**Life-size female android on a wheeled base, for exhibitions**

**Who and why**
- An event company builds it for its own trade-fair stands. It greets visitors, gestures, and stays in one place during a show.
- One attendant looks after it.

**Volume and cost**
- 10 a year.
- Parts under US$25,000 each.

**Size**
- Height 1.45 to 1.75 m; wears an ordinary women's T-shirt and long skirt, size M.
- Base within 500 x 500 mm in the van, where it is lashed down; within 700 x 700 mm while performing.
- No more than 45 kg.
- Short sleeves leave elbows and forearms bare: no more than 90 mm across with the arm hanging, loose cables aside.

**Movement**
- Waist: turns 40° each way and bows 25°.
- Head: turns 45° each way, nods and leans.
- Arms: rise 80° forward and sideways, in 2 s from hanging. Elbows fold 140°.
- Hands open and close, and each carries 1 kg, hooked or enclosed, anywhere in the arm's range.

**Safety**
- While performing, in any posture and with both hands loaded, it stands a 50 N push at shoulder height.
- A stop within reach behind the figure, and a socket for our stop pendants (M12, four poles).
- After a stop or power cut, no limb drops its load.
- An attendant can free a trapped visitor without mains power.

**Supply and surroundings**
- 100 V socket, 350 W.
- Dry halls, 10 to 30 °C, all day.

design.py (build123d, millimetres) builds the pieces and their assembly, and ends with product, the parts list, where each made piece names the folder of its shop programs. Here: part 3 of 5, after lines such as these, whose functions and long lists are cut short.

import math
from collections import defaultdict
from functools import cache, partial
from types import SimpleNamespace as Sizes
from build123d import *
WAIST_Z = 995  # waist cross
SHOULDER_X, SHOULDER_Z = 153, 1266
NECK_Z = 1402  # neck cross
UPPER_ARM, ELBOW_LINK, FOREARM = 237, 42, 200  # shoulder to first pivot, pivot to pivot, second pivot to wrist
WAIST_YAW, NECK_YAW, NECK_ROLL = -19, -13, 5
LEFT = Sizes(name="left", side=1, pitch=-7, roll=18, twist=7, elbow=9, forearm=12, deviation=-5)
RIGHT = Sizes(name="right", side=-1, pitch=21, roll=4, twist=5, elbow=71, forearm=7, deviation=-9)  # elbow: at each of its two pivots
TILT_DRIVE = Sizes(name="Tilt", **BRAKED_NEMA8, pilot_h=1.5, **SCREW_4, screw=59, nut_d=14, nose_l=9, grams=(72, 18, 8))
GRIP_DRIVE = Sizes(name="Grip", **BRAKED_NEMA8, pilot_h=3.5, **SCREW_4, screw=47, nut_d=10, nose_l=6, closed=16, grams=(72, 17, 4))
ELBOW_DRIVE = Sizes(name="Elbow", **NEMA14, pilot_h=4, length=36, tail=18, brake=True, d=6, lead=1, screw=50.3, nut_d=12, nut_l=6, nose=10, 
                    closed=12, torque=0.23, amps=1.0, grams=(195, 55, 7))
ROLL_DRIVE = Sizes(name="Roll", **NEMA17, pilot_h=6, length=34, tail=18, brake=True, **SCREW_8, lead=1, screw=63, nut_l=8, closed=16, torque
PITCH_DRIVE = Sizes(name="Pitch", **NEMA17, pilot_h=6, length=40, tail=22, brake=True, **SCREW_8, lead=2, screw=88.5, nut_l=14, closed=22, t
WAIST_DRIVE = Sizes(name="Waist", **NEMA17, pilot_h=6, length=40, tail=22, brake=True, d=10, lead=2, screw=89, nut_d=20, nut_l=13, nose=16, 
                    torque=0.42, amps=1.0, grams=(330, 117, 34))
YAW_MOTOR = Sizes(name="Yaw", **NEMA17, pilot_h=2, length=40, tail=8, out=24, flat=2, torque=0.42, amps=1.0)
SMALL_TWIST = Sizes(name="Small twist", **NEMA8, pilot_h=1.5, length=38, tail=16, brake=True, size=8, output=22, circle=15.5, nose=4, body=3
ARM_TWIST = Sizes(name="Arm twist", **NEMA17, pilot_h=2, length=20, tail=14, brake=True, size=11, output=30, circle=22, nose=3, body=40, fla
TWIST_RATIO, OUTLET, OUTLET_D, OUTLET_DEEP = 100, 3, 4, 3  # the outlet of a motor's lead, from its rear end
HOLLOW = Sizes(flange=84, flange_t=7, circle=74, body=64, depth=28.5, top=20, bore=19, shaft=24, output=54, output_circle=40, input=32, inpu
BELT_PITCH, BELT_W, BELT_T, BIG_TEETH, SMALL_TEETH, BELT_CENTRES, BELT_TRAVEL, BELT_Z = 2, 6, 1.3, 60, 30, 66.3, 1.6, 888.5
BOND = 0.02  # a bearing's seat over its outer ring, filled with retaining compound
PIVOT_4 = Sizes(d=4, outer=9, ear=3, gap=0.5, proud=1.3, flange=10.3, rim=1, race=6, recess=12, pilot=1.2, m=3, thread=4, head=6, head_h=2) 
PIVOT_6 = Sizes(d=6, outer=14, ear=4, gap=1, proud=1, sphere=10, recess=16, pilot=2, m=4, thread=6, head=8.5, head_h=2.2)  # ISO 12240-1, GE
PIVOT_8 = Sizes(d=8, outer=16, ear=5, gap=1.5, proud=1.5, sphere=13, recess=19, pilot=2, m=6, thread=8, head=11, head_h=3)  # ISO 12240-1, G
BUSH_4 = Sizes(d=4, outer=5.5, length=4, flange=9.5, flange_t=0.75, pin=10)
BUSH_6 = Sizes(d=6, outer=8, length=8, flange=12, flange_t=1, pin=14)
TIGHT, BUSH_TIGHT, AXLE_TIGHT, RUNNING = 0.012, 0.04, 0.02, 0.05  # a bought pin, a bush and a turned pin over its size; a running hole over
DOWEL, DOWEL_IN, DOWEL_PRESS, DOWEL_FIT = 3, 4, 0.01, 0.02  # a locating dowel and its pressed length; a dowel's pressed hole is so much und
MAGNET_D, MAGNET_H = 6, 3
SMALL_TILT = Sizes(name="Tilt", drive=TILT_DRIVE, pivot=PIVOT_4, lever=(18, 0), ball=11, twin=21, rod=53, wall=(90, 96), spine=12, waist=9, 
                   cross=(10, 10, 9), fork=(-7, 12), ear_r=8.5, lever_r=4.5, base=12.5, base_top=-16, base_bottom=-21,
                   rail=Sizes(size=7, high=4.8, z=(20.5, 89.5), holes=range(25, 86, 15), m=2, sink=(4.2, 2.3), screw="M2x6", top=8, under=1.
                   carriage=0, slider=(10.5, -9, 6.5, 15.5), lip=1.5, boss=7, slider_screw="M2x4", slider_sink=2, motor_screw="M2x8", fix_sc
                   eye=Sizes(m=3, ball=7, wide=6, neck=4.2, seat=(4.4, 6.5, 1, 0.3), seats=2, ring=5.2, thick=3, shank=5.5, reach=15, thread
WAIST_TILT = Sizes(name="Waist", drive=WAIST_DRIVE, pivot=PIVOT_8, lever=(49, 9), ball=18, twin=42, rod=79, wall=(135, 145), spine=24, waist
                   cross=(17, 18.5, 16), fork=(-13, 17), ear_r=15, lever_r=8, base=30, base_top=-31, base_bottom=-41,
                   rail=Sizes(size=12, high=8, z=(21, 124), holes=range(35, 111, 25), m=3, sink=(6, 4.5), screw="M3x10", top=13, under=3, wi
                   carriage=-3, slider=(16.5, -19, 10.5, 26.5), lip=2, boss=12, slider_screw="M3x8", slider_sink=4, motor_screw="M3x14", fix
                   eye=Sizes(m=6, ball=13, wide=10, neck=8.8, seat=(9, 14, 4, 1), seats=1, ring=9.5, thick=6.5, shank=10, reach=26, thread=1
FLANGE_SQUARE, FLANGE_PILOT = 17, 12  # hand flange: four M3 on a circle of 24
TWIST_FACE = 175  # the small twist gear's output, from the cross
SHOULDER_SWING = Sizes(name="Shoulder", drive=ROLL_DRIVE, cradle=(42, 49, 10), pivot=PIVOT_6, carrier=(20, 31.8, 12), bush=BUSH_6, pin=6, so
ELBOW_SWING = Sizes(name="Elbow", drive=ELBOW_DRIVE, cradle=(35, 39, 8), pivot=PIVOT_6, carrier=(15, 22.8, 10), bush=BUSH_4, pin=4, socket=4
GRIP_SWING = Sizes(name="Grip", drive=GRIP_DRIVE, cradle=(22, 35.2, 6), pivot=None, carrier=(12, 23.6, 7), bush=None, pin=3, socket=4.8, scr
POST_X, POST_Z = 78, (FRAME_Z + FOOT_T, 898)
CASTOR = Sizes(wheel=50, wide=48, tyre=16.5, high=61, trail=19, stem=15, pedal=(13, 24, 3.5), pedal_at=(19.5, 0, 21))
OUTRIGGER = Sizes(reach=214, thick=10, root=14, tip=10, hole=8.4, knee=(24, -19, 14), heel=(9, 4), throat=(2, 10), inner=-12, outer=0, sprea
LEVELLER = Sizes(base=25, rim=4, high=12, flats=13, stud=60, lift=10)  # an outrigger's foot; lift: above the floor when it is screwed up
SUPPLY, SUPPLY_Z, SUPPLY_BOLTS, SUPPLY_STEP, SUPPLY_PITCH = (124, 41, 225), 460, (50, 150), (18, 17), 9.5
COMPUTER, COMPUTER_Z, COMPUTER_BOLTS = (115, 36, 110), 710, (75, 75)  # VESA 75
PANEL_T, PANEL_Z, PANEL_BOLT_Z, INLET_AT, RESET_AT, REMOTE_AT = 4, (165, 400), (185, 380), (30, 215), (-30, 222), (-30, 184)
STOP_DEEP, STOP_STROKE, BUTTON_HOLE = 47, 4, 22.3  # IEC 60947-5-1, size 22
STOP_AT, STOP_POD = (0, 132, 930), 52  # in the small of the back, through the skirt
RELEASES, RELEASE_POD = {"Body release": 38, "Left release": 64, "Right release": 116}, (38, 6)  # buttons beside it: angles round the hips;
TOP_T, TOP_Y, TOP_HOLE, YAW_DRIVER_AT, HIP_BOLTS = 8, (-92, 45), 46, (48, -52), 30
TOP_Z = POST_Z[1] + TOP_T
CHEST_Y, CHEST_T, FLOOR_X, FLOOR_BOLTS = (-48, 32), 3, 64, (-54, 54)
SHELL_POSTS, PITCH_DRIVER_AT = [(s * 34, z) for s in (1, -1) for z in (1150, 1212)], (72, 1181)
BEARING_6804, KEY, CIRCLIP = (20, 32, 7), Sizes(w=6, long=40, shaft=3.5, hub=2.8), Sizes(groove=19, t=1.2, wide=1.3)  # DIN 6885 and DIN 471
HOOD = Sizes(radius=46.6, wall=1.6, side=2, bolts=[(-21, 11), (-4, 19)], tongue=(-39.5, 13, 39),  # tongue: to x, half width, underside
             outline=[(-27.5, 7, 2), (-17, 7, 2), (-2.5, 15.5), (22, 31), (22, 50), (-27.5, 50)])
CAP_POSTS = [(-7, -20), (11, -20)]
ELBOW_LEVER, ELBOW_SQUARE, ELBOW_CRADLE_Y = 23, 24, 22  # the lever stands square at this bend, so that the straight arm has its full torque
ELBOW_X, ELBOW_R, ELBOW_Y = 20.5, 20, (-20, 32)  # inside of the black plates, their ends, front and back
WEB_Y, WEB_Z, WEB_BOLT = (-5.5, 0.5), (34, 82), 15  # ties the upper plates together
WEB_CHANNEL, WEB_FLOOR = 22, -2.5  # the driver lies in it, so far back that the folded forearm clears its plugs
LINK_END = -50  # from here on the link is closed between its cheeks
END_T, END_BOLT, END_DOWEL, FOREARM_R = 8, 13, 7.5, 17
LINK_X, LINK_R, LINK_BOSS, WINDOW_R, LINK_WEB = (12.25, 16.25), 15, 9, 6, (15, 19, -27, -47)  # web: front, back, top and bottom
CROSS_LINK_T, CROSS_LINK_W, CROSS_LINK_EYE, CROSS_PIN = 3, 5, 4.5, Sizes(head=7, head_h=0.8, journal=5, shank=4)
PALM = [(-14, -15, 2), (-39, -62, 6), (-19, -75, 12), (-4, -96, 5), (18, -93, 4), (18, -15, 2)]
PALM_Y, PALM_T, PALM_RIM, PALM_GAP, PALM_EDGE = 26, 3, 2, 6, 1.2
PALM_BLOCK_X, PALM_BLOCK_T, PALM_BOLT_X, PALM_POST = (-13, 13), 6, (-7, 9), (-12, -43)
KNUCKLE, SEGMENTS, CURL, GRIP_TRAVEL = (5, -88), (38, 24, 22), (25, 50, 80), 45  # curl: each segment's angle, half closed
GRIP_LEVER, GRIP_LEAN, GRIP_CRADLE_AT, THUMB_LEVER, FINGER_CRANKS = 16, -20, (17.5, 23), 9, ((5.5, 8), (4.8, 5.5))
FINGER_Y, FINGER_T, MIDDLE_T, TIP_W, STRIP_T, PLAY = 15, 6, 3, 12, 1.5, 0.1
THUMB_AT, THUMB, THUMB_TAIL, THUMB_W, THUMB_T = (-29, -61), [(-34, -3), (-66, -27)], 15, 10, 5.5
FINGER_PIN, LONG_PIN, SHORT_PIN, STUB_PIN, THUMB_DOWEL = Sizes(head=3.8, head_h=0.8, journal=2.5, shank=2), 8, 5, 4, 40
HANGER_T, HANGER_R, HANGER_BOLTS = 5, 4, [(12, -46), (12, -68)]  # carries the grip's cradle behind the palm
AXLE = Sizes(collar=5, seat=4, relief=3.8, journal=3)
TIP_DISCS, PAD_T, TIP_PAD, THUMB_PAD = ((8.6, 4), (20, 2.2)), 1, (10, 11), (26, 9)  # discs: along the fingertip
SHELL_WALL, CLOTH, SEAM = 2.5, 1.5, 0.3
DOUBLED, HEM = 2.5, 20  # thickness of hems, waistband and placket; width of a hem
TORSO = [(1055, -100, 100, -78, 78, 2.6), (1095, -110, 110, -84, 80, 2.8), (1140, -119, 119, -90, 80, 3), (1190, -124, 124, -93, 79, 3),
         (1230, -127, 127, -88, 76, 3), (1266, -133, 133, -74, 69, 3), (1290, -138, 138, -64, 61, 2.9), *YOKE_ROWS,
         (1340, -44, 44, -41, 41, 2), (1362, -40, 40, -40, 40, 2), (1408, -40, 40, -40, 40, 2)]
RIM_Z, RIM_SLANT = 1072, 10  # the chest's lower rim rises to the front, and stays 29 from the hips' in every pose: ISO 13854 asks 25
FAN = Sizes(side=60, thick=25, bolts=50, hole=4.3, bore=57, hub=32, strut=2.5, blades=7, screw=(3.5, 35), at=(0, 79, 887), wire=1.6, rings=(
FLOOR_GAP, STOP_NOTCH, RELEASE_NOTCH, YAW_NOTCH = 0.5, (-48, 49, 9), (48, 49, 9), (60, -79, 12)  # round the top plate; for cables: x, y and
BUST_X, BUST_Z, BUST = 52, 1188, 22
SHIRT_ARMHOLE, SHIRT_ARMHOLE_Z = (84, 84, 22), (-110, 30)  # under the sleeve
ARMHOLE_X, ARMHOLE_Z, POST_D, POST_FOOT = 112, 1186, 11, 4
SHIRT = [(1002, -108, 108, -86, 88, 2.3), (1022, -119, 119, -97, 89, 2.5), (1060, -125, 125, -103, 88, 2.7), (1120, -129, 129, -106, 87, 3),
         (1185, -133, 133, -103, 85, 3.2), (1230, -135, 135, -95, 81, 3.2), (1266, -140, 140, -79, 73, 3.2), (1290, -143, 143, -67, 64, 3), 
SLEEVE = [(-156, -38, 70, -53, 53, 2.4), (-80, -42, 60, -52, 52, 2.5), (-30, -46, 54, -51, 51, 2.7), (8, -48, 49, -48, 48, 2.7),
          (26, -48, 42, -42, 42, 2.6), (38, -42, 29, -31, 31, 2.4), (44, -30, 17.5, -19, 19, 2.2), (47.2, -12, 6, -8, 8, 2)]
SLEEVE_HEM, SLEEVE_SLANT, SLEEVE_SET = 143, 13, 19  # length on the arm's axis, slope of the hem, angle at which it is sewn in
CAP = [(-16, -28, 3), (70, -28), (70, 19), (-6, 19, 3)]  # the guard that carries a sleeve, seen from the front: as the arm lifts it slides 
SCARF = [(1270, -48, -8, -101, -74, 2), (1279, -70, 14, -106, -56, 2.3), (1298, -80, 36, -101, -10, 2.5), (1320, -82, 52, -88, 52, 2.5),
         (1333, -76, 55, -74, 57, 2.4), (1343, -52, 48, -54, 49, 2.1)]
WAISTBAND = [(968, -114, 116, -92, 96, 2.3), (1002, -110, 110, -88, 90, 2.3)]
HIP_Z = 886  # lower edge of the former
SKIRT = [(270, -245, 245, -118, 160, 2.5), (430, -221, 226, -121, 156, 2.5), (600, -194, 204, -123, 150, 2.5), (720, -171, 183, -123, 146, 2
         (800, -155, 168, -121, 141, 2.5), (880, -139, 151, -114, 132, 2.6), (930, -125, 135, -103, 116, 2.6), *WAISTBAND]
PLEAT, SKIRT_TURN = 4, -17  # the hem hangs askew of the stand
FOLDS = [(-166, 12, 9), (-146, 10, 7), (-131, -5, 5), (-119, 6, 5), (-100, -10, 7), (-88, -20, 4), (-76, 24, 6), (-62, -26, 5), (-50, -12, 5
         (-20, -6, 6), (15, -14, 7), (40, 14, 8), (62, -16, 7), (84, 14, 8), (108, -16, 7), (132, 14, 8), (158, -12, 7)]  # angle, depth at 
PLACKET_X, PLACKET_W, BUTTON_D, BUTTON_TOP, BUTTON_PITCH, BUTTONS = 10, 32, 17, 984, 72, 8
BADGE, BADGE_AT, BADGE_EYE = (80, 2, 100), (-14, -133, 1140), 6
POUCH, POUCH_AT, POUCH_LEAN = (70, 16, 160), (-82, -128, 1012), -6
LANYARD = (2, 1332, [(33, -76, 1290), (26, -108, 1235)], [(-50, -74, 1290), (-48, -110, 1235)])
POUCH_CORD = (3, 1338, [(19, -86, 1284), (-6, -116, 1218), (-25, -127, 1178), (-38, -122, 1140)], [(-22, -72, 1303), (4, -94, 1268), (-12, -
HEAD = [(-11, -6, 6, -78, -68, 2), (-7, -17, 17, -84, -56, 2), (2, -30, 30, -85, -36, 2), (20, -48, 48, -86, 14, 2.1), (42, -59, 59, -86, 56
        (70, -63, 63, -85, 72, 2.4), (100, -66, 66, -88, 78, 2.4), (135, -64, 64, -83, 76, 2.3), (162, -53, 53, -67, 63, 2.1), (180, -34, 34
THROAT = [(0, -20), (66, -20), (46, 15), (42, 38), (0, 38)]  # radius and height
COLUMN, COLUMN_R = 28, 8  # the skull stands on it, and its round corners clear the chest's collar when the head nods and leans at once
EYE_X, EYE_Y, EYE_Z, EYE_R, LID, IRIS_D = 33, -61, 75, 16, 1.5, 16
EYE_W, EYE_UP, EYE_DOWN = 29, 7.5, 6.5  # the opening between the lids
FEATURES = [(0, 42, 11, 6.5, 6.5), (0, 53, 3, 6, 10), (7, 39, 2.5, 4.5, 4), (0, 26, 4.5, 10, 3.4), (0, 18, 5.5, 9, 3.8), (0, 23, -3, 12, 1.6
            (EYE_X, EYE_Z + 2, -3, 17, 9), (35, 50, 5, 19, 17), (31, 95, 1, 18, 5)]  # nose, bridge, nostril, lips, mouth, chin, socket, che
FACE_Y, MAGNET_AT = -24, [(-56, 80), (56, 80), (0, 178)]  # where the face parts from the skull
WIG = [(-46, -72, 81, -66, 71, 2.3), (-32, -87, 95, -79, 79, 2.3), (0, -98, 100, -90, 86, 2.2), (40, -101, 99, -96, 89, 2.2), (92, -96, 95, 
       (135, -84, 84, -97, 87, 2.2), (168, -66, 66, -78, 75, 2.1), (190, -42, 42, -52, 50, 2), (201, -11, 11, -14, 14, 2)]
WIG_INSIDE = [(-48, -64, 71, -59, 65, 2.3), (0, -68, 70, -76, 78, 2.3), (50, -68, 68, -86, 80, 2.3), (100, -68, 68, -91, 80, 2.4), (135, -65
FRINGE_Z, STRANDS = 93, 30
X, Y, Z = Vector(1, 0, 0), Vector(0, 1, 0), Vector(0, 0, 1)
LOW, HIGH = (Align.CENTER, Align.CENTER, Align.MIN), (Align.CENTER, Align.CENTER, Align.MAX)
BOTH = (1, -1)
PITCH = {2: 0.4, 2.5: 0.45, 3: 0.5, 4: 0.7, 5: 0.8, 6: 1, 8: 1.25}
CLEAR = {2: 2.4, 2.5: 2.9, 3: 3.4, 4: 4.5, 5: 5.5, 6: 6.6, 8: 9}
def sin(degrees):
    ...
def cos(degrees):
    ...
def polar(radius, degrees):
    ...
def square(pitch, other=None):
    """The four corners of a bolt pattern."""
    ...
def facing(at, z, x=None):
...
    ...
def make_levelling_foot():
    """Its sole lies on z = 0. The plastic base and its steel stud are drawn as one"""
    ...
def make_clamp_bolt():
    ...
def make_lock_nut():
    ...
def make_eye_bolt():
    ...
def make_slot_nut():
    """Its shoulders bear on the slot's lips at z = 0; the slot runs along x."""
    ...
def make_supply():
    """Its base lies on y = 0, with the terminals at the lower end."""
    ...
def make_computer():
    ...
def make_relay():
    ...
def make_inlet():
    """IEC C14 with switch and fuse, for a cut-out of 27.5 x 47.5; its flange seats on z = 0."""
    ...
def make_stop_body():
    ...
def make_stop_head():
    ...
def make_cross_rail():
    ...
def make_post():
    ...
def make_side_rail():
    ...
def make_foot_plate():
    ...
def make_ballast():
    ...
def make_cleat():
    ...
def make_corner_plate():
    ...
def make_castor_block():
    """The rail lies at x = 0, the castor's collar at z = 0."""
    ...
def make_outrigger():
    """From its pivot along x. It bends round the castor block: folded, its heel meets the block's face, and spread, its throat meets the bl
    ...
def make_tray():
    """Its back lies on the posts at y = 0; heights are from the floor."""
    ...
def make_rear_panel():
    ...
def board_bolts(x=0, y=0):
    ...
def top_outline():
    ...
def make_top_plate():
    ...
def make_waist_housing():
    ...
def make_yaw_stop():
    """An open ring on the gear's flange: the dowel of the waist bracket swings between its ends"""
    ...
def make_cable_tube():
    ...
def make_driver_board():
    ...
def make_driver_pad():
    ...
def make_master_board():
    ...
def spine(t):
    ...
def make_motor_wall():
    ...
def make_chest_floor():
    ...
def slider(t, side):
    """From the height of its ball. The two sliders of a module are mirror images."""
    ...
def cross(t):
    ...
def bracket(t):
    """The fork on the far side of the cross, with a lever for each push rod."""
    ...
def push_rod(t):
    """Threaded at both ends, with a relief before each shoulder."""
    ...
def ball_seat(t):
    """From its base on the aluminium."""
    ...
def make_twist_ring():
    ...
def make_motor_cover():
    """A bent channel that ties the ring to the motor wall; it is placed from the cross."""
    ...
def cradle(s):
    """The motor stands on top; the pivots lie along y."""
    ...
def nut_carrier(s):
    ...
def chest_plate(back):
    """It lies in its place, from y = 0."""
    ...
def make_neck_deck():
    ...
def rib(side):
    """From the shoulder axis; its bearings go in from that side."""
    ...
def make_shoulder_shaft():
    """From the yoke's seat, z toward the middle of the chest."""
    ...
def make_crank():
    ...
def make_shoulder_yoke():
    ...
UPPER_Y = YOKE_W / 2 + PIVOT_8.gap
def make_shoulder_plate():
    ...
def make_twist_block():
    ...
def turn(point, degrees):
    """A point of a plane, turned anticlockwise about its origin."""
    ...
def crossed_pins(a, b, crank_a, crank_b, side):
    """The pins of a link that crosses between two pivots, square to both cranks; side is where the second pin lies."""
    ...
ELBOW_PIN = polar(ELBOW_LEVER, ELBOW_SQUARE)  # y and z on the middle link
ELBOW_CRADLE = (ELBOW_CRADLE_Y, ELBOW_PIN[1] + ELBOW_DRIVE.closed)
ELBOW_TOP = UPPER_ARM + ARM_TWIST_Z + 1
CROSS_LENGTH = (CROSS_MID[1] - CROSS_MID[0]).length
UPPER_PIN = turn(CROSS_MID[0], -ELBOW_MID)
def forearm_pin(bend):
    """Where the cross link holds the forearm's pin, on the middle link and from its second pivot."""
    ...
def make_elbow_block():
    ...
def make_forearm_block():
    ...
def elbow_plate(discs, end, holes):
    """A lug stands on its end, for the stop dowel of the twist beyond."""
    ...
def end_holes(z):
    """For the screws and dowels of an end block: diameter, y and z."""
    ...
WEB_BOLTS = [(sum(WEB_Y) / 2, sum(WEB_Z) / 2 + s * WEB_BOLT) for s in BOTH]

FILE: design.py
def make_upper_elbow_plate():
    front, back = ELBOW_Y
    return elbow_plate([(0, 0, ELBOW_R), (*ELBOW_CRADLE, back - ELBOW_CRADLE_Y), (-front - 2, ELBOW_TOP - 2, 2), (front + 2, ELBOW_TOP - 2, 2)], ELBOW_TOP,
                       [(PIVOT_6.outer + BOND, 0, 0), (PIVOT_6.outer + BOND, *ELBOW_CRADLE), (CROSS_PIN.shank, UPPER_PIN.X, UPPER_PIN.Y),
                        *end_holes(ELBOW_TOP - END_T / 2), *[(CLEAR[3], y, z) for y, z in WEB_BOLTS]])


def make_lower_elbow_plate():
    low, pin = TWIST_FACE - 1 - FOREARM, forearm_pin(0)
    return elbow_plate([(0, 0, FOREARM_R), (1 - FOREARM_R, low + 1, 1), (FOREARM_R - 1, low + 1, 1)], low,
                       [(PIVOT_6.outer + BOND, 0, 0), (CROSS_PIN.shank, pin.X, pin.Y), *end_holes(low + END_T / 2)])


def make_elbow_web():
    with BuildPart() as web:
        slab(Pos(0, sum(WEB_Z) / 2) * rectangle(2 * ELBOW_X, WEB_Z[1] - WEB_Z[0], 1), "xz", *WEB_Y)
        block(-WEB_CHANNEL / 2, WEB_CHANNEL / 2, WEB_Y[0], WEB_FLOOR, *WEB_Z, Mode.SUBTRACT)
        for x, z in board_bolts(0, sum(WEB_Z) / 2):
            bore((x, WEB_Y[0], z), Y, 2, WEB_Y[1] - WEB_Y[0])
        for y, z in WEB_BOLTS:
            for k in BOTH:
                tap((k * ELBOW_X, y, z), X * -k, 3, 7)
    return web.part


def make_elbow_link():
    (inside, outside), (web_in, web_out, web_top, web_low), seat = LINK_X, LINK_WEB, ELBOW_X - PIVOT_6.gap
    with BuildPart() as link:
        slab(wrapped([(0, -ELBOW_LINK, LINK_R), (web_out - 2, web_low, 2), (*ELBOW_PIN, 5.5), (0, 0, LINK_R)]), "yz", -outside, outside)
        for z in (0, -ELBOW_LINK):
            boss((-seat, 0, z), X, LINK_BOSS, 2 * seat)
        slab(Pos(0, LINK_END + 50) * rectangle(2 * inside, 100, WINDOW_R), "xz", -99, web_in, Mode.SUBTRACT)
        slab(Pos(0, web_top + 50) * rectangle(2 * inside, 100, WINDOW_R), "xz", 0, 99, Mode.SUBTRACT)
        for z in (0, -ELBOW_LINK):
            for k in BOTH:
                pivot_seat((k * seat, 0, z), X * -k, PIVOT_6, through=seat)
        bore((-seat, *ELBOW_PIN), X, BUSH_4.outer, 2 * seat)
    return link.part


def strip(length, thick, wide, eyes, holes):
    """A flat link from the origin along x, with an eye at each end."""
    with BuildPart() as link:
        with BuildSketch(Plane.XY.offset(-thick / 2)) as face:
            Rectangle(length, wide, align=(Align.MIN, Align.CENTER))
            for x, eye in zip((0, length), eyes):
                with Locations((x, 0)):
                    Circle(eye)
            fillet(face.vertices().filter_by(lambda v: abs(abs(v.Y) - wide / 2) < 1e-6), 2)
        extrude(amount=thick)
        for x, d in zip((0, length), holes):
            bore((x, 0, -thick / 2), Z, d + RUNNING, thick)
    return link.part


def make_cross_link():
    return strip(CROSS_LENGTH, CROSS_LINK_T, CROSS_LINK_W, [CROSS_LINK_EYE] * 2, [CROSS_PIN.journal] * 2)


def stepped_pin(p, journal, length):
    """From under its head: a plain journal, whose end stops it, and a shank that is pressed."""
    r = (p.shank + AXLE_TIGHT) / 2
    with BuildPart() as pin:
        turned([(0, p.head_h), (p.head / 2, p.head_h), (p.head / 2, 0), (p.journal / 2, 0), (p.journal / 2, -journal), (r, -journal), (r, 0.3 - length), (r - 0.15, -length), (0, -length)])
    return pin.part


CROSS_PIN_SIZE = CROSS_LINK_T + 2 * PLAY, CROSS_LINK_T + 2 * PLAY + PIVOT_6.ear  # its journal, and all of it


def make_cross_pin():
    return stepped_pin(CROSS_PIN, *CROSS_PIN_SIZE)


# ================================================================ hand
def onward(start, length, curl):
    return Vector(*start) + Vector(-sin(curl), -cos(curl)) * length


# Points in the plane of the fingers, as the hand stands half closed
JOINT_0 = Vector(*KNUCKLE)
JOINT_1 = onward(JOINT_0, SEGMENTS[0], CURL[0])
JOINT_2 = onward(JOINT_1, SEGMENTS[1], CURL[1])
FINGERTIP = onward(JOINT_2, SEGMENTS[2], CURL[2])
LONG_PINS = crossed_pins(JOINT_0, JOINT_1, *FINGER_CRANKS[0], 1)
SHORT_PINS = crossed_pins(JOINT_1, JOINT_2, *FINGER_CRANKS[1], 1)
GRIP_PIN, THUMB_PINS = JOINT_0 + polar(GRIP_LEVER, GRIP_LEAN), (JOINT_0 - X * THUMB_LEVER, Vector(*THUMB_AT) + X * THUMB_TAIL)
GRIP_CRADLE = JOINT_0 + GRIP_CRADLE_AT
PALM_IN = PALM_Y - PALM_T
PALM_BOLT_Z = SMALL_TILT.base_bottom - PALM_BLOCK_T / 2


def at_y(point, y):
    return Vector(point.X, y, point.Y)


def finger_piece(origin, bands, thick, holes):
    """A flat piece about its own joint: taut bands round discs (point, radius), and holes (point, diameter)."""
    for discs in bands:
        slab(wrapped([((p - origin).X, (p - origin).Y, r) for p, r in discs]), "xz", -thick / 2, thick / 2)
    for p, d in holes:
        bore(at_y(p - origin, -thick / 2), Y, d, thick)


def make_finger_base():
    pin, hollow = GRIP_SWING.pin, [onward(JOINT_0, 16, CURL[0]) + turn((12.5, 0), -CURL[0]) * s for s in BOTH]
    with BuildPart() as base:
        finger_piece(JOINT_0, [[(THUMB_PINS[0], 3.2), (hollow[1], -8.7), (SHORT_PINS[0], 2.4), (JOINT_1, 3.8), (hollow[0], -8.7), (GRIP_PIN, 3.4), (JOINT_0, 5)]], FINGER_T,
                     [(JOINT_0, AXLE.seat), (GRIP_PIN, pin), (THUMB_PINS[0], pin), (JOINT_1, FINGER_PIN.shank), (SHORT_PINS[0], FINGER_PIN.shank)])
    return base.part


def make_finger_middle():
    with BuildPart() as middle:
        finger_piece(JOINT_1, [[(JOINT_1, 4), (JOINT_2, 3.8), (LONG_PINS[1], 2.5)]], MIDDLE_T,
                     [(JOINT_1, FINGER_PIN.journal + RUNNING), (JOINT_2, FINGER_PIN.journal + RUNNING), (LONG_PINS[1], FINGER_PIN.shank)])
    return middle.part


def make_fingertip():
    pad = [(onward(JOINT_2, along, CURL[2]), r) for along, r in TIP_DISCS]
    with BuildPart() as tip:
        finger_piece(JOINT_2, [pad], TIP_W, [])
        finger_piece(JOINT_2, [[(JOINT_2, 3.6), pad[0], (SHORT_PINS[1], 2.4)]], FINGER_T, [(JOINT_2, FINGER_PIN.shank), (SHORT_PINS[1], FINGER_PIN.shank)])
    return tip.part


def finger_link(pins, holes=(FINGER_PIN.journal, FINGER_PIN.journal)):
    return strip((pins[1] - pins[0]).length, STRIP_T, 2.8, [d / 2 + 1.2 for d in holes], holes)


def make_long_finger_link():
    return finger_link(LONG_PINS)


def make_short_finger_link():
    return finger_link(SHORT_PINS)


def make_thumb_link():
    return finger_link(THUMB_PINS, (GRIP_SWING.pin, FINGER_PIN.journal))


THUMB_FACE = [(*THUMB[1], THUMB_T / 2 - 0.5), (THUMB[0][0] + 3.9, THUMB[0][1] - 10.1, -8)]  # the discs between which its gripping face runs


def make_thumb():
    r = THUMB_T / 2
    with BuildPart() as thumb:
        slab(wrapped([(THUMB_TAIL, 0, r), (0, 0, 4.6), (-9, 12.1, -10), (*THUMB[0], r), *THUMB_FACE, (-9, -13.6, -10), (0, 0, 4.6)]), "xz", -THUMB_W / 2, THUMB_W / 2)
        bore((0, -THUMB_W / 2, 0), Y, AXLE.seat, THUMB_W)
        bore((THUMB_TAIL, -THUMB_W / 2, 0), Y, FINGER_PIN.shank, THUMB_W)
    return thumb.part


def grip_pad(sides):
    with BuildPart() as pad:
        slab(rectangle(*sides, 1.5), "xy", 0, PAD_T)
    return pad.part


def make_fingertip_pad():
    return grip_pad(TIP_PAD)


def make_thumb_pad():
    return grip_pad(THUMB_PAD)


def pad_place(first, second):
    """The middle of the flat that runs from one disc (x, z, radius) of a finger to the next."""
    start, end = taut(first, second)
    return facing(at_y((start + end) / 2, 0), at_y(turn(end - start, -90), 0), at_y(end - start, 0))


JOURNALS = {LONG_PIN: MIDDLE_T + 2 * PLAY, SHORT_PIN: STRIP_T + 2 * PLAY, STUB_PIN: STRIP_T + 3 * PLAY}


def make_finger_pin_8():
    return stepped_pin(FINGER_PIN, JOURNALS[LONG_PIN], LONG_PIN)


def make_finger_pin_5():
    return stepped_pin(FINGER_PIN, JOURNALS[SHORT_PIN], SHORT_PIN)


def make_finger_pin_4():
    return stepped_pin(FINGER_PIN, JOURNALS[STUB_PIN], STUB_PIN)


def axle_end(seat=None):
    """Radius and height from an axle's end to its collar: the journal, and before a seat a relief over which the finger slips."""
    journal, relief, tight, body = AXLE.journal / 2 - 0.005, AXLE.relief / 2, (AXLE.seat + AXLE_TIGHT) / 2, PALM_IN - PLAY
    end = [(journal - 0.3, PALM_Y), (journal, PALM_Y - 0.3), (journal, body), (relief, body)]
    if not seat:
        return [*end, (relief, FINGER_Y), (AXLE.collar / 2, FINGER_Y)]
    return [*end, (relief, seat[1] + 0.5), (tight, seat[1]), (tight, seat[0]), (AXLE.collar / 2, seat[0])]


FINGER_SEAT, THUMB_SEAT = (FINGER_Y - FINGER_T / 2, FINGER_Y + FINGER_T / 2), (-THUMB_W / 2, THUMB_W / 2)


def axle(upper, lower):
    """Fingers or thumb are pressed on up to its collar; its thin ends run in the palm shells."""
    with BuildPart() as bar:
        turned([(0, PALM_Y), *axle_end(upper), *[(r, -z) for r, z in axle_end(lower)[::-1]], (0, -PALM_Y)])
    return bar.part


def make_hand_axle():
    return axle(FINGER_SEAT, FINGER_SEAT)


def make_thumb_axle():
    return axle(THUMB_SEAT, None)


def make_palm_block():
    (x0, x1), t = PALM_BLOCK_X, PALM_BLOCK_T
    with BuildPart() as plate:
        slab(Pos((x0 + x1) / 2, 0) * rectangle(x1 - x0, 2 * PALM_IN, 1.5), "xy", -t, 0)
        boss((0, 0, 0), Z, FLANGE_PILOT - 0.04, 2)
        for x, y in square(FLANGE_SQUARE):
            sunk((x, y, -t), Z, 3, 3, t)
        for x in PALM_BOLT_X:
            for s in BOTH:
                tap((x, s * PALM_IN, -t / 2), Y * -s, 2.5, 5.8)
    return plate.part


def make_grip_hanger():
    pin = (GRIP_CRADLE.X, GRIP_CRADLE.Y)
    with BuildPart() as hanger:
        slab(wrapped([(*spot, HANGER_R) for spot in (*HANGER_BOLTS, pin)]), "xz", -HANGER_T / 2, HANGER_T / 2)
        for d, spots in ((2.5, HANGER_BOLTS), (GRIP_SWING.pin, [pin])):
            for x, z in spots:
                bore((x, -HANGER_T / 2, z), Y, d, HANGER_T)
    return hanger.part


def palm_shell(side):
    span = lambda a, b: sorted((side * a, side * b))
    outer, inward, face = outline(PALM), Y * -side, side * PALM_Y
    room = Face(outer.outer_wire().offset_2d(-PALM_RIM + 0.01))
    with BuildPart() as shell:
        slab(outer, "xz", *span(PALM_GAP, PALM_Y))
        chamfer(shell.faces().sort_by(Axis.Y)[-1 if side > 0 else 0].edges(), PALM_EDGE)
        slab(room, "xz", *span(0, PALM_IN), Mode.SUBTRACT)
        block(-10, 99, *span(0, PALM_IN), -199, 0, Mode.SUBTRACT)  # open to the back and round the knuckle
        block(-99, 99, *span(0, PALM_IN), SMALL_TILT.base_bottom - PALM_BLOCK_T - 2, 0, Mode.SUBTRACT)
        boss((PALM_POST[0], side * PALM_IN, PALM_POST[1]), inward, 8, PALM_IN)
        for p, d in ((JOINT_0, AXLE.journal + RUNNING), (Vector(*THUMB_AT), AXLE.journal + RUNNING), (LONG_PINS[0], FINGER_PIN.journal - DOWEL_PRESS)):
            bore(at_y(p, face), inward, d, 9)
        for x, z in [*[(x, PALM_BOLT_Z) for x in PALM_BOLT_X], *HANGER_BOLTS]:
            bore((x, face, z), inward, CLEAR[2.5], PALM_T)
        if side > 0:
            sunk((PALM_POST[0], face, PALM_POST[1]), inward, 3, 3, PALM_Y)
        else:
            tap((PALM_POST[0], 0, PALM_POST[1]), -Y, 3, 8)
    return shell.part


# ================================================================ the sizes and hands in which the families are made
def make_tilt_spine():
    return spine(SMALL_TILT)


def make_waist_spine():
    return spine(WAIST_TILT)


def make_tilt_slider_a():
    return slider(SMALL_TILT, 1)


def make_tilt_slider_b():
    return slider(SMALL_TILT, -1)


def make_waist_slider_a():
    return slider(WAIST_TILT, 1)


def make_waist_slider_b():
    return slider(WAIST_TILT, -1)


def make_tilt_cross():
    return cross(SMALL_TILT)


def make_waist_cross():
    return cross(WAIST_TILT)


def make_tilt_bracket():
    return bracket(SMALL_TILT)


def make_waist_bracket():
    return bracket(WAIST_TILT)


def make_tilt_rod():
    return push_rod(SMALL_TILT)


def make_waist_rod():
    return push_rod(WAIST_TILT)


def make_tilt_ball_seat():
    return ball_seat(SMALL_TILT)


def make_waist_ball_seat():
    return ball_seat(WAIST_TILT)


def make_shoulder_cradle():
    return cradle(SHOULDER_SWING)


def make_elbow_cradle():
    return cradle(ELBOW_SWING)


def make_grip_cradle():
    return cradle(GRIP_SWING)


def make_shoulder_carrier():
    return nut_carrier(SHOULDER_SWING)


def make_elbow_carrier():
    return nut_carrier(ELBOW_SWING)


def make_grip_carrier():
    return nut_carrier(GRIP_SWING)


def make_front_plate():
    return chest_plate(False)


def make_back_plate():
    return chest_plate(True)


def make_rib_a():
    return rib(1)


def make_rib_b():
    return rib(-1)


def make_palm_shell_a():
    return palm_shell(1)


def make_palm_shell_b():
    return palm_shell(-1)


# ================================================================ body and dress
def with_bust(point, width):
    """The bust on a point of the front; cloth spans it more widely than the shell."""
    swell = sum(hump(point.X - s * BUST_X, width) for s in BOTH) * hump(point.Z - BUST_Z, 44)
    return point - Y * (BUST * swell * max(0, -point.Y / 90))


@cache
def torso_form(grow=0):
    past = 2 if grow else 0
    return lofted(lambda z, a: with_bust(on_form(TORSO, z, a, grow), 34), heights(TORSO, 30, TORSO[0][0] - past, TORSO[-1][0] + past), round_about(40))


def standoff(form, seat, way, thread):
    """A post from a shell to the frame, with a deep counterbore for its screw."""
    add(Solid.make_cylinder(POST_D / 2, 150, Plane(seat, z_dir=way)) & form)
    sunk(Vector(seat) + way * 150, -way, thread, 150 - POST_FOOT, 150)


def torso_shell(back):
    way = Y if back else -Y
    with BuildPart() as shell:
        add(torso_form())
        add(torso_form(-SHELL_WALL), mode=Mode.SUBTRACT)
        block(-200, 200, SEAM * way.Y, -200 * way.Y, WAIST_Z, NECK_Z + 50, Mode.SUBTRACT)
        with Locations(Location((0, 0, RIM_Z), (-RIM_SLANT, 0, 0))):
            Box(400, 400, 100, align=HIGH, mode=Mode.SUBTRACT)
        for s in BOTH:
            block(s * ARMHOLE_X, s * 200, -200, 200, ARMHOLE_Z, NECK_Z, Mode.SUBTRACT)
        for x, z in SHELL_POSTS:
            standoff(torso_form(-1), (x, CHEST_Y[back] + CHEST_T * way.Y, z), way, 3)
    return shell.part


def make_chest_shell():
    return torso_shell(False)

def make_back_shell():
    return torso_shell(True)


@cache
def hip_form(grow):
    past = 2 if grow else 0
    room = lambda z: -2 * PLEAT * (1 - hump(max(0, WAISTBAND[0][0] - z), 50))  # for the pleats
    return lofted(lambda z, a: pushed(on_form(SKIRT, z, a, grow), room(z)), heights(SKIRT, 14, HIP_Z - past, SKIRT[-1][0] + past), round_about(40))


def pods():
    """The seat of each button on the hips, with its pod's diameter and length."""
    seats = {"Stop": (facing(STOP_AT, Y, -X), STOP_POD, 36)}
    for name, angle in RELEASES.items():
        before, at, after = [on_form(SKIRT, STOP_AT[2], angle + step) for step in (-1, 0, 1)]
        out = (after - before).cross(Z).normalized()
        seats[name] = facing(at + out * RELEASE_POD[1], out, Z.cross(out)), RELEASE_POD[0], 26
    return seats


def fan_seat():
    """A collar under the hips' floor."""
    f, high = FAN, POST_Z[1] + SHELL_WALL - FAN.at[2]
    slab(Pos(f.at[:2]) * rectangle(f.side, f.side, 4), "xy", f.at[2], f.at[2] + high)
    bore(f.at, Z, f.bore, high)
    for x, y in square(f.bolts):
        bore(Vector(f.at) + (x, y), Z, 0.8 * f.screw[0], f.screw[1] - f.thick - 0.5)


def hip_shell(back):
    """Half of the former that carries the skirt, with its half of the floor"""
    way, floor = Y if back else -Y, POST_Z[1]
    with BuildPart() as shell:
        add(hip_form(0))
        with BuildPart(mode=Mode.SUBTRACT):
            add(hip_form(-SHELL_WALL))
            block(-200, 200, -200, 200, floor, floor + SHELL_WALL, Mode.SUBTRACT)
        slab(Face(top_outline().outer_wire().offset_2d(FLOOR_GAP)), "xy", floor, floor + SHELL_WALL, Mode.SUBTRACT)
        for x, y, d in (STOP_NOTCH, RELEASE_NOTCH, YAW_NOTCH):
            bore((x, y, floor), Z, d, SHELL_WALL)
        block(-200, 200, SEAM * way.Y, -200 * way.Y, 0, SHOULDER_Z, Mode.SUBTRACT)
        if back:
            fan_seat()
            for seat, d, long in pods().values():
                inward = -Plane(seat).z_dir
                boss(seat.position, inward, d, long)
                bore(seat.position + inward * PANEL_T, inward, d - 2 * SHELL_WALL, long)
                bore(seat.position, inward, BUTTON_HOLE, PANEL_T)
        for s in BOTH:
            standoff(hip_form(-1), (s * HIP_BOLTS, TOP_Y[back], TOP_Z - TOP_T / 2), way, 3)
    return shell.part


def make_front_hip_shell():
    return hip_shell(False)


def make_back_hip_shell():
    return hip_shell(True)


def shirt_point(z, angle, grow):
    """The hem is tucked in at the waistband, and doesn't turn with the chest."""
    free = z - SHIRT[0][0]
    gathers, lag = 2.6 * hump(free - 15, 75) * (1 - hump(free, 9)) * sin(13 * angle + z * 0.9 * cos(angle)), -WAIST_YAW * hump(free, 35)
    return pushed(with_bust(on_form(SHIRT, z, angle - lag, grow).rotate(Axis.Z, lag), 50), gathers)


@cache
def shirt_form(grow):
    past = 0 if grow >= CLOTH else 1
    return lofted(lambda z, a: shirt_point(z, a, grow), heights(SHIRT, 30, SHIRT[0][0] - past, SHIRT[-1][0] + past), round_about(65))


@cache
def sleeve_form(side, grow):
    """In the upper arm's frame. The sleeve keeps the angle at which it is sewn in, whatever the arm does."""
    flare = sin(SLEEVE_SET - (LEFT if side > 0 else RIGHT).roll)

    def point(z, angle):
        hang = max(0, (CAP[0][1] - z) / (SLEEVE_HEM + CAP[0][1]))
        p = pushed(on_form(SLEEVE, z, angle, grow), 2 * hang * sin(5 * angle))
        return Vector(side * (p.X + 36 * flare * hang ** 1.5 * (1 + cos(angle))), p.Y, z)

    return lofted(point, heights(SLEEVE, 18, SLEEVE[0][0] + grow, SLEEVE[-1][0] + grow), round_about(30))


def make_shoulder_cap():
    """Rounds the shoulder, and with the hood keeps the cloth out of the roll screw"""
    with BuildPart() as cap:
        add(sleeve_form(1, 0))
        slab(outline(CAP), "xz", -99, 99, Mode.INTERSECT)
        add(sleeve_form(1, -2), mode=Mode.SUBTRACT)
        for x, z in CAP_POSTS:
            for k in BOTH:
                standoff(sleeve_form(1, -1), (x, k * (UPPER_Y + PIVOT_8.ear), z), Y * k, 3)
    return cap.part


def upper_arm_in_chest(arm):
    """The upper arm's frame in the chest's."""
    return Pos(arm.side * SHOULDER_X, 0, SHOULDER_Z) * Rot(-arm.pitch, 0, 0) * Rot(0, -arm.side * arm.roll, 0)


def make_shirt():
    with BuildPart() as shirt:
        add(shirt_form(CLOTH))
        add(shirt_form(0), mode=Mode.SUBTRACT)
        for arm in (LEFT, RIGHT):  # armholes
            extrude(upper_arm_in_chest(arm) * Pos(0, 0, SHIRT_ARMHOLE_Z[0]) * rectangle(*SHIRT_ARMHOLE), amount=SHIRT_ARMHOLE_Z[1] - SHIRT_ARMHOLE_Z[0], mode=Mode.SUBTRACT)
            with Locations((arm.side * SHOULDER_X, 0, SHOULDER_Z)):
                Sphere(HOOD.radius + SEAM, rotation=(0, 90, 0), mode=Mode.SUBTRACT)
    return shirt.part


def sleeve(arm):
    edge = Location((0, 0, -SLEEVE_HEM), (0, -arm.side * SLEEVE_SLANT, 0))
    with BuildPart() as cloth:
        add(sleeve_form(arm.side, DOUBLED))
        with Locations(edge):
            Box(300, 300, 2 * HEM, mode=Mode.INTERSECT)
        add(sleeve_form(arm.side, CLOTH))
        add(sleeve_form(arm.side, 0), mode=Mode.SUBTRACT)
        with Locations(edge):
            Box(300, 300, 60, align=HIGH, mode=Mode.SUBTRACT)
        add(shirt_form(CLOTH).moved(upper_arm_in_chest(arm).inverse()), mode=Mode.SUBTRACT)  # the seam
    return max(cloth.solids(), key=lambda s: s.volume)


def make_left_sleeve():
    return sleeve(LEFT)


def make_right_sleeve():
    return sleeve(RIGHT)


def cord(sizes, holder, eyes):
    """From one point on its holder, round the neck, to the other; a strip along the holder closes the loop."""
    (d, nape, left, right), (first, last) = sizes, [(holder * Pos(eye)).position for eye in eyes]
    neck = [on_form(TORSO, nape, angle, d / 2 - 0.25) for angle in range(-30, 211, 30)]
    path = Edge.make_spline([Vector(p) for p in (first + Z, *left[::-1], *neck, *right, last + Z)], tangents=[Z, -Z])
    with BuildPart() as loop:
        add(Solid.sweep(Face(Wire.make_circle(d / 2, Plane(first + Z, z_dir=Z))), path))
        with Locations(Location((first + last) / 2, holder.orientation)):
            Box(*[abs(a - b) + d + 1 for a, b in zip(*eyes)][:2], 2, align=LOW)
    return loop.part


def make_lanyard():
    return cord(LANYARD, Pos(BADGE_AT), [(s * (BADGE[0] / 2 - BADGE_EYE), 0, BADGE[2] / 2) for s in BOTH])


def make_pouch_cord():
    return cord(POUCH_CORD, Pos(POUCH_AT) * Rot(0, POUCH_LEAN, 0), [(POUCH[0] / 2 - 9, s * 5, POUCH[2] / 2) for s in BOTH])


def make_scarf():
    def point(z, angle):
        p = on_form(SCARF, z, angle)
        return p + Vector(cos(angle), sin(angle)) * (2.4 * sin(16 * z - 7 * abs(p.X + 22)))  # turns of cloth that cross at the knot

    cords = [make_lanyard(), make_pouch_cord()]
    with BuildPart() as scarf:
        add(lofted(point, heights(SCARF, 24), round_about(44)))
        add(shirt_form(CLOTH), mode=Mode.SUBTRACT)
        for under in (torso_form(), *cords):
            add(under, mode=Mode.SUBTRACT)
    return max(scarf.solids(), key=lambda s: s.volume)


def skirt_point(z, angle, grow):
    band = WAISTBAND[0][0]
    drop = max(0, (band - z) / (band - SKIRT[0][0]))
    turn = SKIRT_TURN * drop ** 1.5
    p = on_form(SKIRT, z, angle - turn, grow).rotate(Axis.Z, turn)
    folds = sum(depth * hump((angle - turn - at + 180) % 360 - 180, width) for at, depth, width in FOLDS)
    pleats = PLEAT * (1 - hump(drop, 0.14)) * (1 - 0.6 * drop) * sin(17 * angle)
    placket = 2 * math.exp(-((p.X - PLACKET_X) / (PLACKET_W / 2)) ** 4) if p.Y < 0 else 0
    return pushed(p, folds * drop + pleats * (1 - placket / 2) + placket)


def skirt_form(grow, past):
    return lofted(lambda z, a: skirt_point(z, a, grow), [*range(SKIRT[0][0] - past, HIP_Z, 70), *heights(SKIRT, 8, HIP_Z, SKIRT[-1][0] + past)], round_about(102))


def make_skirt():
    low, high = SKIRT[0][0], SKIRT[-1][0]
    with BuildPart() as skirt:
        block(-400, 400, -400, 400, low, low + HEM)
        block(-400, 400, -400, 400, WAISTBAND[0][0], high)
        block(PLACKET_X - PLACKET_W / 2, PLACKET_X + PLACKET_W / 2, -400, 0, low, high)
        add(skirt_form(DOUBLED, 1), mode=Mode.INTERSECT)  # hem, waistband and placket
        add(skirt_form(CLOTH, 0))
        add(skirt_form(0, 1), mode=Mode.SUBTRACT)
        for seat, d, long in pods().values():  # bound openings for the stop and release buttons
            bore(seat.position, -Plane(seat).z_dir, d + 1, long)
    return skirt.part


def button_place(number):
    """On the placket, flat on the cloth."""
    z = BUTTON_TOP - number * BUTTON_PITCH
    angle = min((k / 4 - 100 for k in range(120)), key=lambda a: abs(skirt_point(z, a, DOUBLED).X - PLACKET_X))
    across = skirt_point(z, angle + 2, DOUBLED) - skirt_point(z, angle - 2, DOUBLED)
    up = skirt_point(z + 6, angle, DOUBLED) - skirt_point(z - 6, angle, DOUBLED)
    return facing(skirt_point(z, angle, DOUBLED), across.cross(up))


def make_button():
    r = BUTTON_D / 2
    with BuildPart() as button:
        turned([(0, 0), (3, 0), (r, 1.5), (r, 3), (r - 1, 3.6), (r - 2, 2.6), (0, 2.6)])
        for x, y in square(3):
            bore((x, y, 0), Z, 1.5, 3)
    return button.part


def make_badge():
    w, t, h = BADGE
    with BuildPart() as badge:
        slab(rectangle(w, h, 3), "xz", -t / 2, t / 2)
        for s in BOTH:
            bore((s * (w / 2 - BADGE_EYE), -t, h / 2 - BADGE_EYE), Y, 4, 2 * t)
    return badge.part


def make_pouch():
    w, t, h = POUCH
    with BuildPart() as pouch:
        Box(w, t, h)
        fillet(pouch.edges().filter_by(Axis.Z) + pouch.edges().group_by(Axis.Z)[0], t / 2 - 1)
        block(3 - w / 2, w / 2 - 3, -3, 3, 10 - h / 2, h / 2, Mode.SUBTRACT)  # the pocket
    return pouch.part


def head_point(z, angle):
    p = on_form(HEAD, z, angle)
    relief = sum(high * hump(z - at_z, tall) * sum(hump(p.X - x, wide) for x in {at_x, -at_x}) for at_x, at_z, high, wide, tall in FEATURES)
    return p - Y * (relief * max(0, -sin(angle)) ** 0.5)


@cache
def head_form():
    levels = [*heights(HEAD, 6, high=2)[:-1], *range(2, 50, 3), *range(50, 110, 5), *heights(HEAD, 14, low=110)]
    angles = [*range(97, 200, 13), *range(208, 250, 6), *range(249, 292, 3), *range(296, 335, 6), *range(342, 450, 13)]
    return lofted(head_point, levels, angles)


@cache
def head_room():
    def point(z, angle):
        p = on_form(HEAD, z, angle, -SHELL_WALL)
        return p + Y * (6 * hump(z - EYE_Z, 25) * max(0, -sin(angle)) + 2 * hump(z - 10, 20) * max(0, -sin(angle)))  # thicker behind eyes and mouth

    return lofted(point, heights(HEAD, 20, 0, HEAD[-1][0] - 4), round_about(24))


def throat():
    """Room for the neck when the head nods and leans."""
    turned(THROAT, mode=Mode.SUBTRACT)


def magnet_bosses(way):
    """Bosses for the magnets that hold the face, on one side of the parting."""
    for x, z in MAGNET_AT:
        add(Solid.make_cylinder(7, 7, Plane((x, FACE_Y, z), z_dir=Y * way)) & head_form())
        bore((x, FACE_Y, z), Y * way, MAGNET_D + 0.2, MAGNET_H)


def almond(more=0):
    """The opening of an eye, seen from the front."""
    inner, outer = Vector(-EYE_W / 2, 0), Vector(EYE_W / 2, 0)
    return Face(Wire([Edge.make_three_point_arc(inner, (0, -EYE_DOWN), outer), Edge.make_three_point_arc(outer, (0, EYE_UP + more), inner)]))


def eye_place(side):
    return Location((side * EYE_X, EYE_Y, EYE_Z), (0, -side * 5, side * 8))


def make_face():
    with BuildPart() as face:
        add(head_form())
        add(head_room(), mode=Mode.SUBTRACT)
        block(-99, 99, FACE_Y, 99, -30, 200, Mode.SUBTRACT)
        throat()
        for side in BOTH:
            add((Solid.make_sphere(EYE_R + LID) & Solid.make_box(40, 20, 40, Plane((-20, -22, -20)))).moved(eye_place(side)))
            add(Solid.make_sphere(EYE_R + 0.05).moved(eye_place(side)), mode=Mode.SUBTRACT)
            add(Solid.extrude(Plane.XZ.offset(4) * almond(), -Y * 30).moved(eye_place(side)), mode=Mode.SUBTRACT)
        magnet_bosses(-1)
    return face.part


def make_eyeball():
    with BuildPart() as eye:
        Sphere(EYE_R)
        block(-20, 20, -2, 20, -20, 20, Mode.SUBTRACT)
        bore((0, -EYE_R / 2, 0), -Y, IRIS_D, EYE_R)
    return eye.part


def make_iris():
    with BuildPart() as iris:
        Sphere(EYE_R)
        boss((0, -EYE_R / 2, 0), -Y, IRIS_D, EYE_R, Mode.INTERSECT)
    return iris.part


def make_lashes():
    with BuildPart() as lashes:
        Sphere(EYE_R + LID + 2)
        Sphere(EYE_R + 0.05, mode=Mode.SUBTRACT)
        slab(Pos(0, -0.05) * (almond() - almond(-1.8)).face(), "xz", -30, -4, Mode.INTERSECT)
    return max(lashes.solids(), key=lambda s: s.volume)


def make_skull():
    """Inside: a column from the neck bracket carries a floor across the skull."""
    seat, floor = -SMALL_TILT.base_bottom, 48
    with BuildPart() as skull:
        add(head_form())
        add(head_room(), mode=Mode.SUBTRACT)
        throat()
        add(Solid.make_box(200, 200, 4, Plane((-100, -100, floor))) & head_form())
        block(-99, 99, -120, FACE_Y, -30, 200, Mode.SUBTRACT)
        slab(rectangle(COLUMN, COLUMN, COLUMN_R), "xy", seat, floor)
        boss((0, 0, seat), -Z, FLANGE_PILOT - 0.3, 2)
        for x, y in square(FLANGE_SQUARE):
            sunk((x, y, floor + 4), -Z, 3, floor - seat - 1, floor)
            bore((x, y, floor + 10), Z, 6, 150)  # for the driver
        magnet_bosses(1)
    return skull.part


def make_wig():
    def point(z, angle):
        p = on_form(WIG, z, angle)
        strands = min(1, (WIG[-1][0] - z) / 40) * (0.9 * sin(STRANDS * angle) + 0.6 * sin(11 * angle + z))
        flick = 32 * hump(z + 36, 11) * hump((angle + 190) % 360 - 180, 20)
        return pushed(p, strands + flick)

    opening = [(-30, -54), (38, -54), (52, -8, 60), (62, 50, 60), (56, FRINGE_Z + 2, 16), (5, FRINGE_Z - 1), (1, FRINGE_Z + 28), (-6, FRINGE_Z - 1), (-54, FRINGE_Z + 1, 16), (-60, 48, 60), (-46, -5, 60)]
    with BuildPart() as wig:
        add(lofted(point, [*range(WIG[0][0], -14, 7), *heights(WIG, 20, low=-12)], round_about(3 * STRANDS)))
        add(lofted(lambda z, a: on_form(WIG_INSIDE, z, a), heights(WIG_INSIDE, 22), round_about(24)), mode=Mode.SUBTRACT)
        slab(outline(opening), "xz", -130, -20, Mode.SUBTRACT)
    return wig.part


# ================================================================ list of pieces
SHAPES, PIECES = {}, {}
ALUMINIUM, SHEET, STEEL, STAINLESS = "aluminium 6061-T6", "aluminium 5052-H32", "mild steel S235", "stainless steel 304"
BLACK, GREY, SKIN = "black paint", "#4a4c50 paint", "#e8b890 paint"
DYED_BLACK, DYED_BLUE, DYED_GREY = "black anodised", "#0a9fd4 anodised", "#4a4c50 anodised"


def made(material, finish, *makers):
    for make in makers:
        folder = make.__name__.removeprefix("make_")
        name = folder.replace("_", " ").capitalize()
        SHAPES[name], PIECES[name] = make, {"folder": folder, "material": material, "finish": finish}


def bought(name, sold_as, make, finish="bright steel", material="steel", **more):
    SHAPES[name], PIECES[name] = make, {"bought": sold_as, "finish": finish, "material": material, **more}
    return name


def thread(male, d, start, way, length, pitch=None):
    return {"male": male, "d": d, "pitch": pitch or PITCH[d], "from": list(Vector(start)), "to": list(Vector(start) + way * length)}


BRIGHT = ("Button screw M6x10", "Cap screw M6x16", "Button screw M2.5x8")  # on corner plates, cleats and palms


def standard(kind, size, finish="blackened steel"):
    """A screw or pin by its size, such as M3x10."""
    norm, make = {"Cap screw": ("ISO4762", cap_screw), "Button screw": ("ISO7380", button_screw),
                  "Grooved pin": ("half-length grooved pin DIN 1472", dowel), "Dowel": ("hardened dowel pin ISO 8734", dowel),
                  "Pull dowel": ("hardened dowel pin with inside thread DIN 7979 D", pull_dowel)}[kind]
    name = f"{kind} {size}"
    SHAPES[name], PIECES[name] = partial(make, *map(float, size.lstrip("M").split("x"))), {"bought": f"{norm} {size}", "finish": "zinc steel" if name in BRIGHT else finish, "material": "steel"}
    return name


made("aluminium 6063-T6", DYED_BLACK, make_side_rail, make_cross_rail, make_post)
made(STEEL, BLACK, make_foot_plate, make_ballast)
made(SHEET, BLACK, make_tray, make_rear_panel)
made(SHEET, DYED_BLACK, make_corner_plate)
made(SHEET, DYED_GREY, make_motor_cover)
made(ALUMINIUM, "aluminium", make_castor_block, make_top_plate, make_waist_housing, make_yaw_stop, make_chest_floor, make_front_plate, make_back_plate, make_neck_deck, make_rib_a, make_rib_b, make_crank,
     make_waist_spine, make_waist_bracket, make_waist_slider_a, make_waist_slider_b, make_shoulder_carrier, make_grip_carrier, make_thumb)
made(ALUMINIUM, DYED_BLACK, make_cleat, make_shoulder_yoke, make_shoulder_plate, make_twist_block, make_elbow_block, make_forearm_block, make_upper_elbow_plate, make_lower_elbow_plate, make_tilt_spine, make_motor_wall,
     make_tilt_bracket, make_shoulder_cradle, make_elbow_cradle, make_grip_cradle, make_elbow_carrier, make_palm_block, make_elbow_web, make_grip_hanger)
made(ALUMINIUM, DYED_BLUE, make_elbow_link, make_twist_ring, make_tilt_slider_a, make_tilt_slider_b, make_palm_shell_a, make_palm_shell_b, make_finger_base, make_finger_middle, make_fingertip)
made("stainless steel 303", "stainless steel", make_tilt_cross, make_waist_cross, make_tilt_rod, make_waist_rod, make_shoulder_shaft)
made("alloy steel 42CrMo4", "blackened steel", make_hand_axle, make_thumb_axle, make_cross_pin, make_finger_pin_8, make_finger_pin_5, make_finger_pin_4, make_tilt_ball_seat, make_waist_ball_seat)
made("phosphor bronze", "bronze", make_cross_link)
made("rubber NBR", "black rubber", make_fingertip_pad, make_thumb_pad)
made(STAINLESS, "stainless steel", make_long_finger_link, make_short_finger_link, make_thumb_link)
made("acetal (POM)", "white plastic", make_cable_tube)
made("silicone", "grey rubber", make_driver_pad)
made("FR4", "#14301c plastic", make_driver_board, make_master_board)
made(STEEL, BLACK, make_outrigger)


def motor_threads(m):
    return [thread(False, m.m, (x, y, 0), Z, 1.5 * m.m + 0.5) for x, y in square(m.bolts)]


def motor_name(m):
    return f"{m.frame} mm stepper motor, {m.torque} N m, {m.amps} A, with magnetic encoder and battery-backed turn counter" + (" and 24 V power-off brake" if getattr(m, "brake", False) else "")


for m in (TILT_DRIVE, GRIP_DRIVE, ELBOW_DRIVE, ROLL_DRIVE, PITCH_DRIVE, WAIST_DRIVE):
    sold_as = f"ball screw {m.d} x {m.lead}, {m.screw} long, with stop collar, in a double-row angular contact bearing, on a {motor_name(m)}"
    bought(f"{m.name} stator", sold_as, partial(stator, m), BLACK, grams=m.grams[0], threads=motor_threads(m))
    bought(f"{m.name} rotor", sold_as, partial(ball_screw, m), grams=m.grams[1])
    bought(f"{m.name} thrust bearing", sold_as, partial(thrust_bearing, m), material="bearing steel")
    bought(f"{m.name} nut", sold_as, partial(ball_nut, m), grams=m.grams[2], threads=[thread(True, m.nose, (0, 0, 0), -Z, m.nose_l, m.nose_pitch)])
for g in (SMALL_TWIST, ARM_TWIST):
    sold_as = f"strain wave reducer {g.size}, {TWIST_RATIO} to 1, with crossed roller output, on a {motor_name(g)}"
    bought(f"{g.name} stator", sold_as, partial(stator, g, g.motor), BLACK, grams=g.grams[0])
    bought(f"{g.name} rotor", sold_as, partial(twist_rotor, g), grams=g.grams[1])
    bought(f"{g.name} housing", sold_as, partial(twist_housing, g), grams=g.grams[2], threads=[thread(False, 3, (x, y, g.flange[0]), Z, g.flange[1] - g.flange[0]) for x, y in square(g.fix) if g is ARM_TWIST])
    bought(f"{g.name} output", sold_as, partial(twist_output, g), grams=g.grams[3], threads=[thread(False, 3, (x, y, 0), Z, 5.5) for x, y in output_square(g)])

for p in (PIVOT_4, PIVOT_6, PIVOT_8):
    if p is PIVOT_4:
        sold_as, rings = f"flanged ball bearing {p.d} x {p.outer} x {p.ear + p.rim}, shielded, wide inner ring", (flanged_outer, flanged_inner)
    else:
        sold_as, rings = f"spherical plain bearing GE{p.d}C, PTFE lined", (spherical_outer, spherical_inner)
    bought(f"Outer ring {p.d}", sold_as, partial(rings[0], p), material="bearing steel")
    bought(f"Inner ring {p.d}", sold_as, partial(rings[1], p), material="bearing steel")
    bought(f"Pivot screw {p.d}", f"low-head shoulder screw {p.d}, shoulder {shoulder_length(p):g} long, M{p.m}, with locking patch", partial(pivot_screw, p),
           threads=[thread(True, p.m, (0, 0, -shoulder_length(p)), -Z, p.thread)])
for t in (SMALL_TILT, WAIST_TILT):
    r, e = t.rail, t.eye
    sold_as = f"miniature ball guide, size {r.size}, rail {r.z[1] - r.z[0]} long"
    bought(f"{t.name} rail", sold_as, partial(rail, t), grams=r.grams[0])
    bought(f"{t.name} carriage", sold_as, partial(carriage, t), grams=r.grams[1], threads=[thread(False, r.m, (x, r.top, z), -Y, r.tapped) for x, z in square(*t.rail.bolts)])
    bought(f"{t.name} rod eye", f"female rod end M{e.m}, high angle, ball {e.wide} wide", partial(link_eye, t), grams=e.grams[0], threads=[thread(False, e.m, (0, 0, -e.reach), Z, e.thread + 1)])
    bought(f"{t.name} rod ball", f"female rod end M{e.m}, high angle, ball {e.wide} wide", partial(link_ball, t), grams=e.grams[1])
for b in (BUSH_4, BUSH_6):
    bought(f"Bush {b.d}", f"flanged plain bush {b.d} x {b.outer} x {b.length}", partial(bush, b), "bronze", "phosphor bronze")

HOLLOW_GEAR, CASTOR_NAME = f"strain wave reducer, hollow unit 17, {HOLLOW.ratio} to 1, 16 N m, bore {HOLLOW.bore}", "swivel castor with two 50 mm wheels, a pedal brake and an M8 stem, 40 kg"
STOP_NAME = "emergency stop button 22 mm, latching, two normally closed contacts"
RESET_NAME, FAN_NAME = "push button 22 mm, flush, one normally open contact", f"fan {FAN.side} x {FAN.side} x {FAN.thick}, 24 V 2 W, 10 litres a second, 50 Pa"
bought("Yaw stator", motor_name(YAW_MOTOR), partial(stator, YAW_MOTOR), BLACK, grams=230, threads=motor_threads(YAW_MOTOR))
bought("Yaw rotor", motor_name(YAW_MOTOR), make_yaw_rotor, grams=80)
bought("Hollow housing", HOLLOW_GEAR, make_hollow_housing, "grey steel", grams=680)
bought("Hollow output", HOLLOW_GEAR, make_hollow_output, grams=200, threads=[thread(False, 3, (*polar(HOLLOW.output_circle / 2, a), HOLLOW.top), -Z, 5.5) for a in range(0, 360, 30)])
bought("Hollow input", HOLLOW_GEAR, make_hollow_input, grams=120, threads=[thread(False, 3, (*polar(HOLLOW.input_circle / 2, a), HOLLOW.input_z), Z, 5) for a in range(0, 360, 60)])
bought("Gear pulley", f"timing pulley GT2, {BIG_TEETH} teeth, flange mount", make_gear_pulley, "aluminium", "aluminium")
bought("Motor pulley", f"timing pulley GT2, {SMALL_TEETH} teeth, bore 5", make_motor_pulley, "aluminium", "aluminium", threads=[thread(False, 3, (2.5, 0, -4.5), X, 4.5)])
bought("Belt", f"timing belt GT2, {BELT_W} wide, 224 long", make_belt, "black rubber", "rubber")
bought("Set screw", "ISO4026 M3x4", make_set_screw, "blackened steel")
bought("Shaft outer ring", "BEARING 6804", partial(ring_6804, True))
bought("Shaft inner ring", "BEARING 6804", partial(ring_6804, False))
bought("Key", f"parallel key DIN 6885 A {KEY.w} x {KEY.w} x {KEY.long}", make_key)
bought("Circlip", "external circlip DIN 471, 20", make_circlip, "blackened steel", "spring steel", flexible=True)
bought("Castor stem", CASTOR_NAME, make_castor_stem, "zinc steel", grams=18, threads=[thread(True, 8, (0, 0, 0), Z, CASTOR.stem)])
bought("Castor hood", CASTOR_NAME, make_castor_hood, "black plastic", "PA6", grams=28)
bought("Castor wheel", CASTOR_NAME, make_castor_wheel, "black plastic", "PA6", grams=17)
bought("Levelling foot", f"levelling foot, fixed base M8 x {LEVELLER.stud}, base {LEVELLER.base}, 100 kg", make_levelling_foot, "blackened steel", grams=26,
       threads=[thread(True, 8, (0, 0, LEVELLER.high), Z, LEVELLER.stud)])
bought("Clamp bolt", f"ISO4017 M8x{OUTRIGGER.bolt}", make_clamp_bolt, "blackened steel")
bought("Lock nut", "ISO4032 M8", make_lock_nut, "blackened steel")
bought("Eye bolt", "eye bolt M6", make_eye_bolt, "stainless steel", threads=[thread(True, 6, (0, 0, 0), -Z, 10)])
bought("Slot nut", "slot nut M6 for slot 8", make_slot_nut, "zinc steel", threads=[thread(False, 6, (0, 0, 1), -Z, 6.5)])
bought("Supply", "enclosed power supply 24 V 600 W, 100 to 240 V, with fan and terminal cover", make_supply, "aluminium", "aluminium", grams=950, threads=[thread(False, 4, (x, 0, z), Y, 5.5) for x, z in square(*SUPPLY_BOLTS)])
bought("Computer", "fanless box computer 24 V 15 W, VESA 75", make_computer, GREY, "aluminium", grams=600, threads=[thread(False, 4, (x, 0, z), -Y, 6) for x, z in square(*COMPUTER_BOLTS)])
bought("Safety relay", "two-channel safety relay 24 V, contacts 25 A, with monitored reset input", make_relay, "yellow plastic", "PA6", grams=220)
bought("Inlet", "IEC C14 inlet 250 V 10 A with two-pole switch and fuse T 6.3 A", make_inlet, "black plastic", "PA6", grams=35)
bought("Stop body", STOP_NAME, make_stop_body, "yellow plastic", "PA6", grams=32, threads=[thread(True, 22, (0, 0, 0), -Z, 14, 1)])
bought("Stop head", STOP_NAME, make_stop_head, "red plastic", "PA6", grams=10)
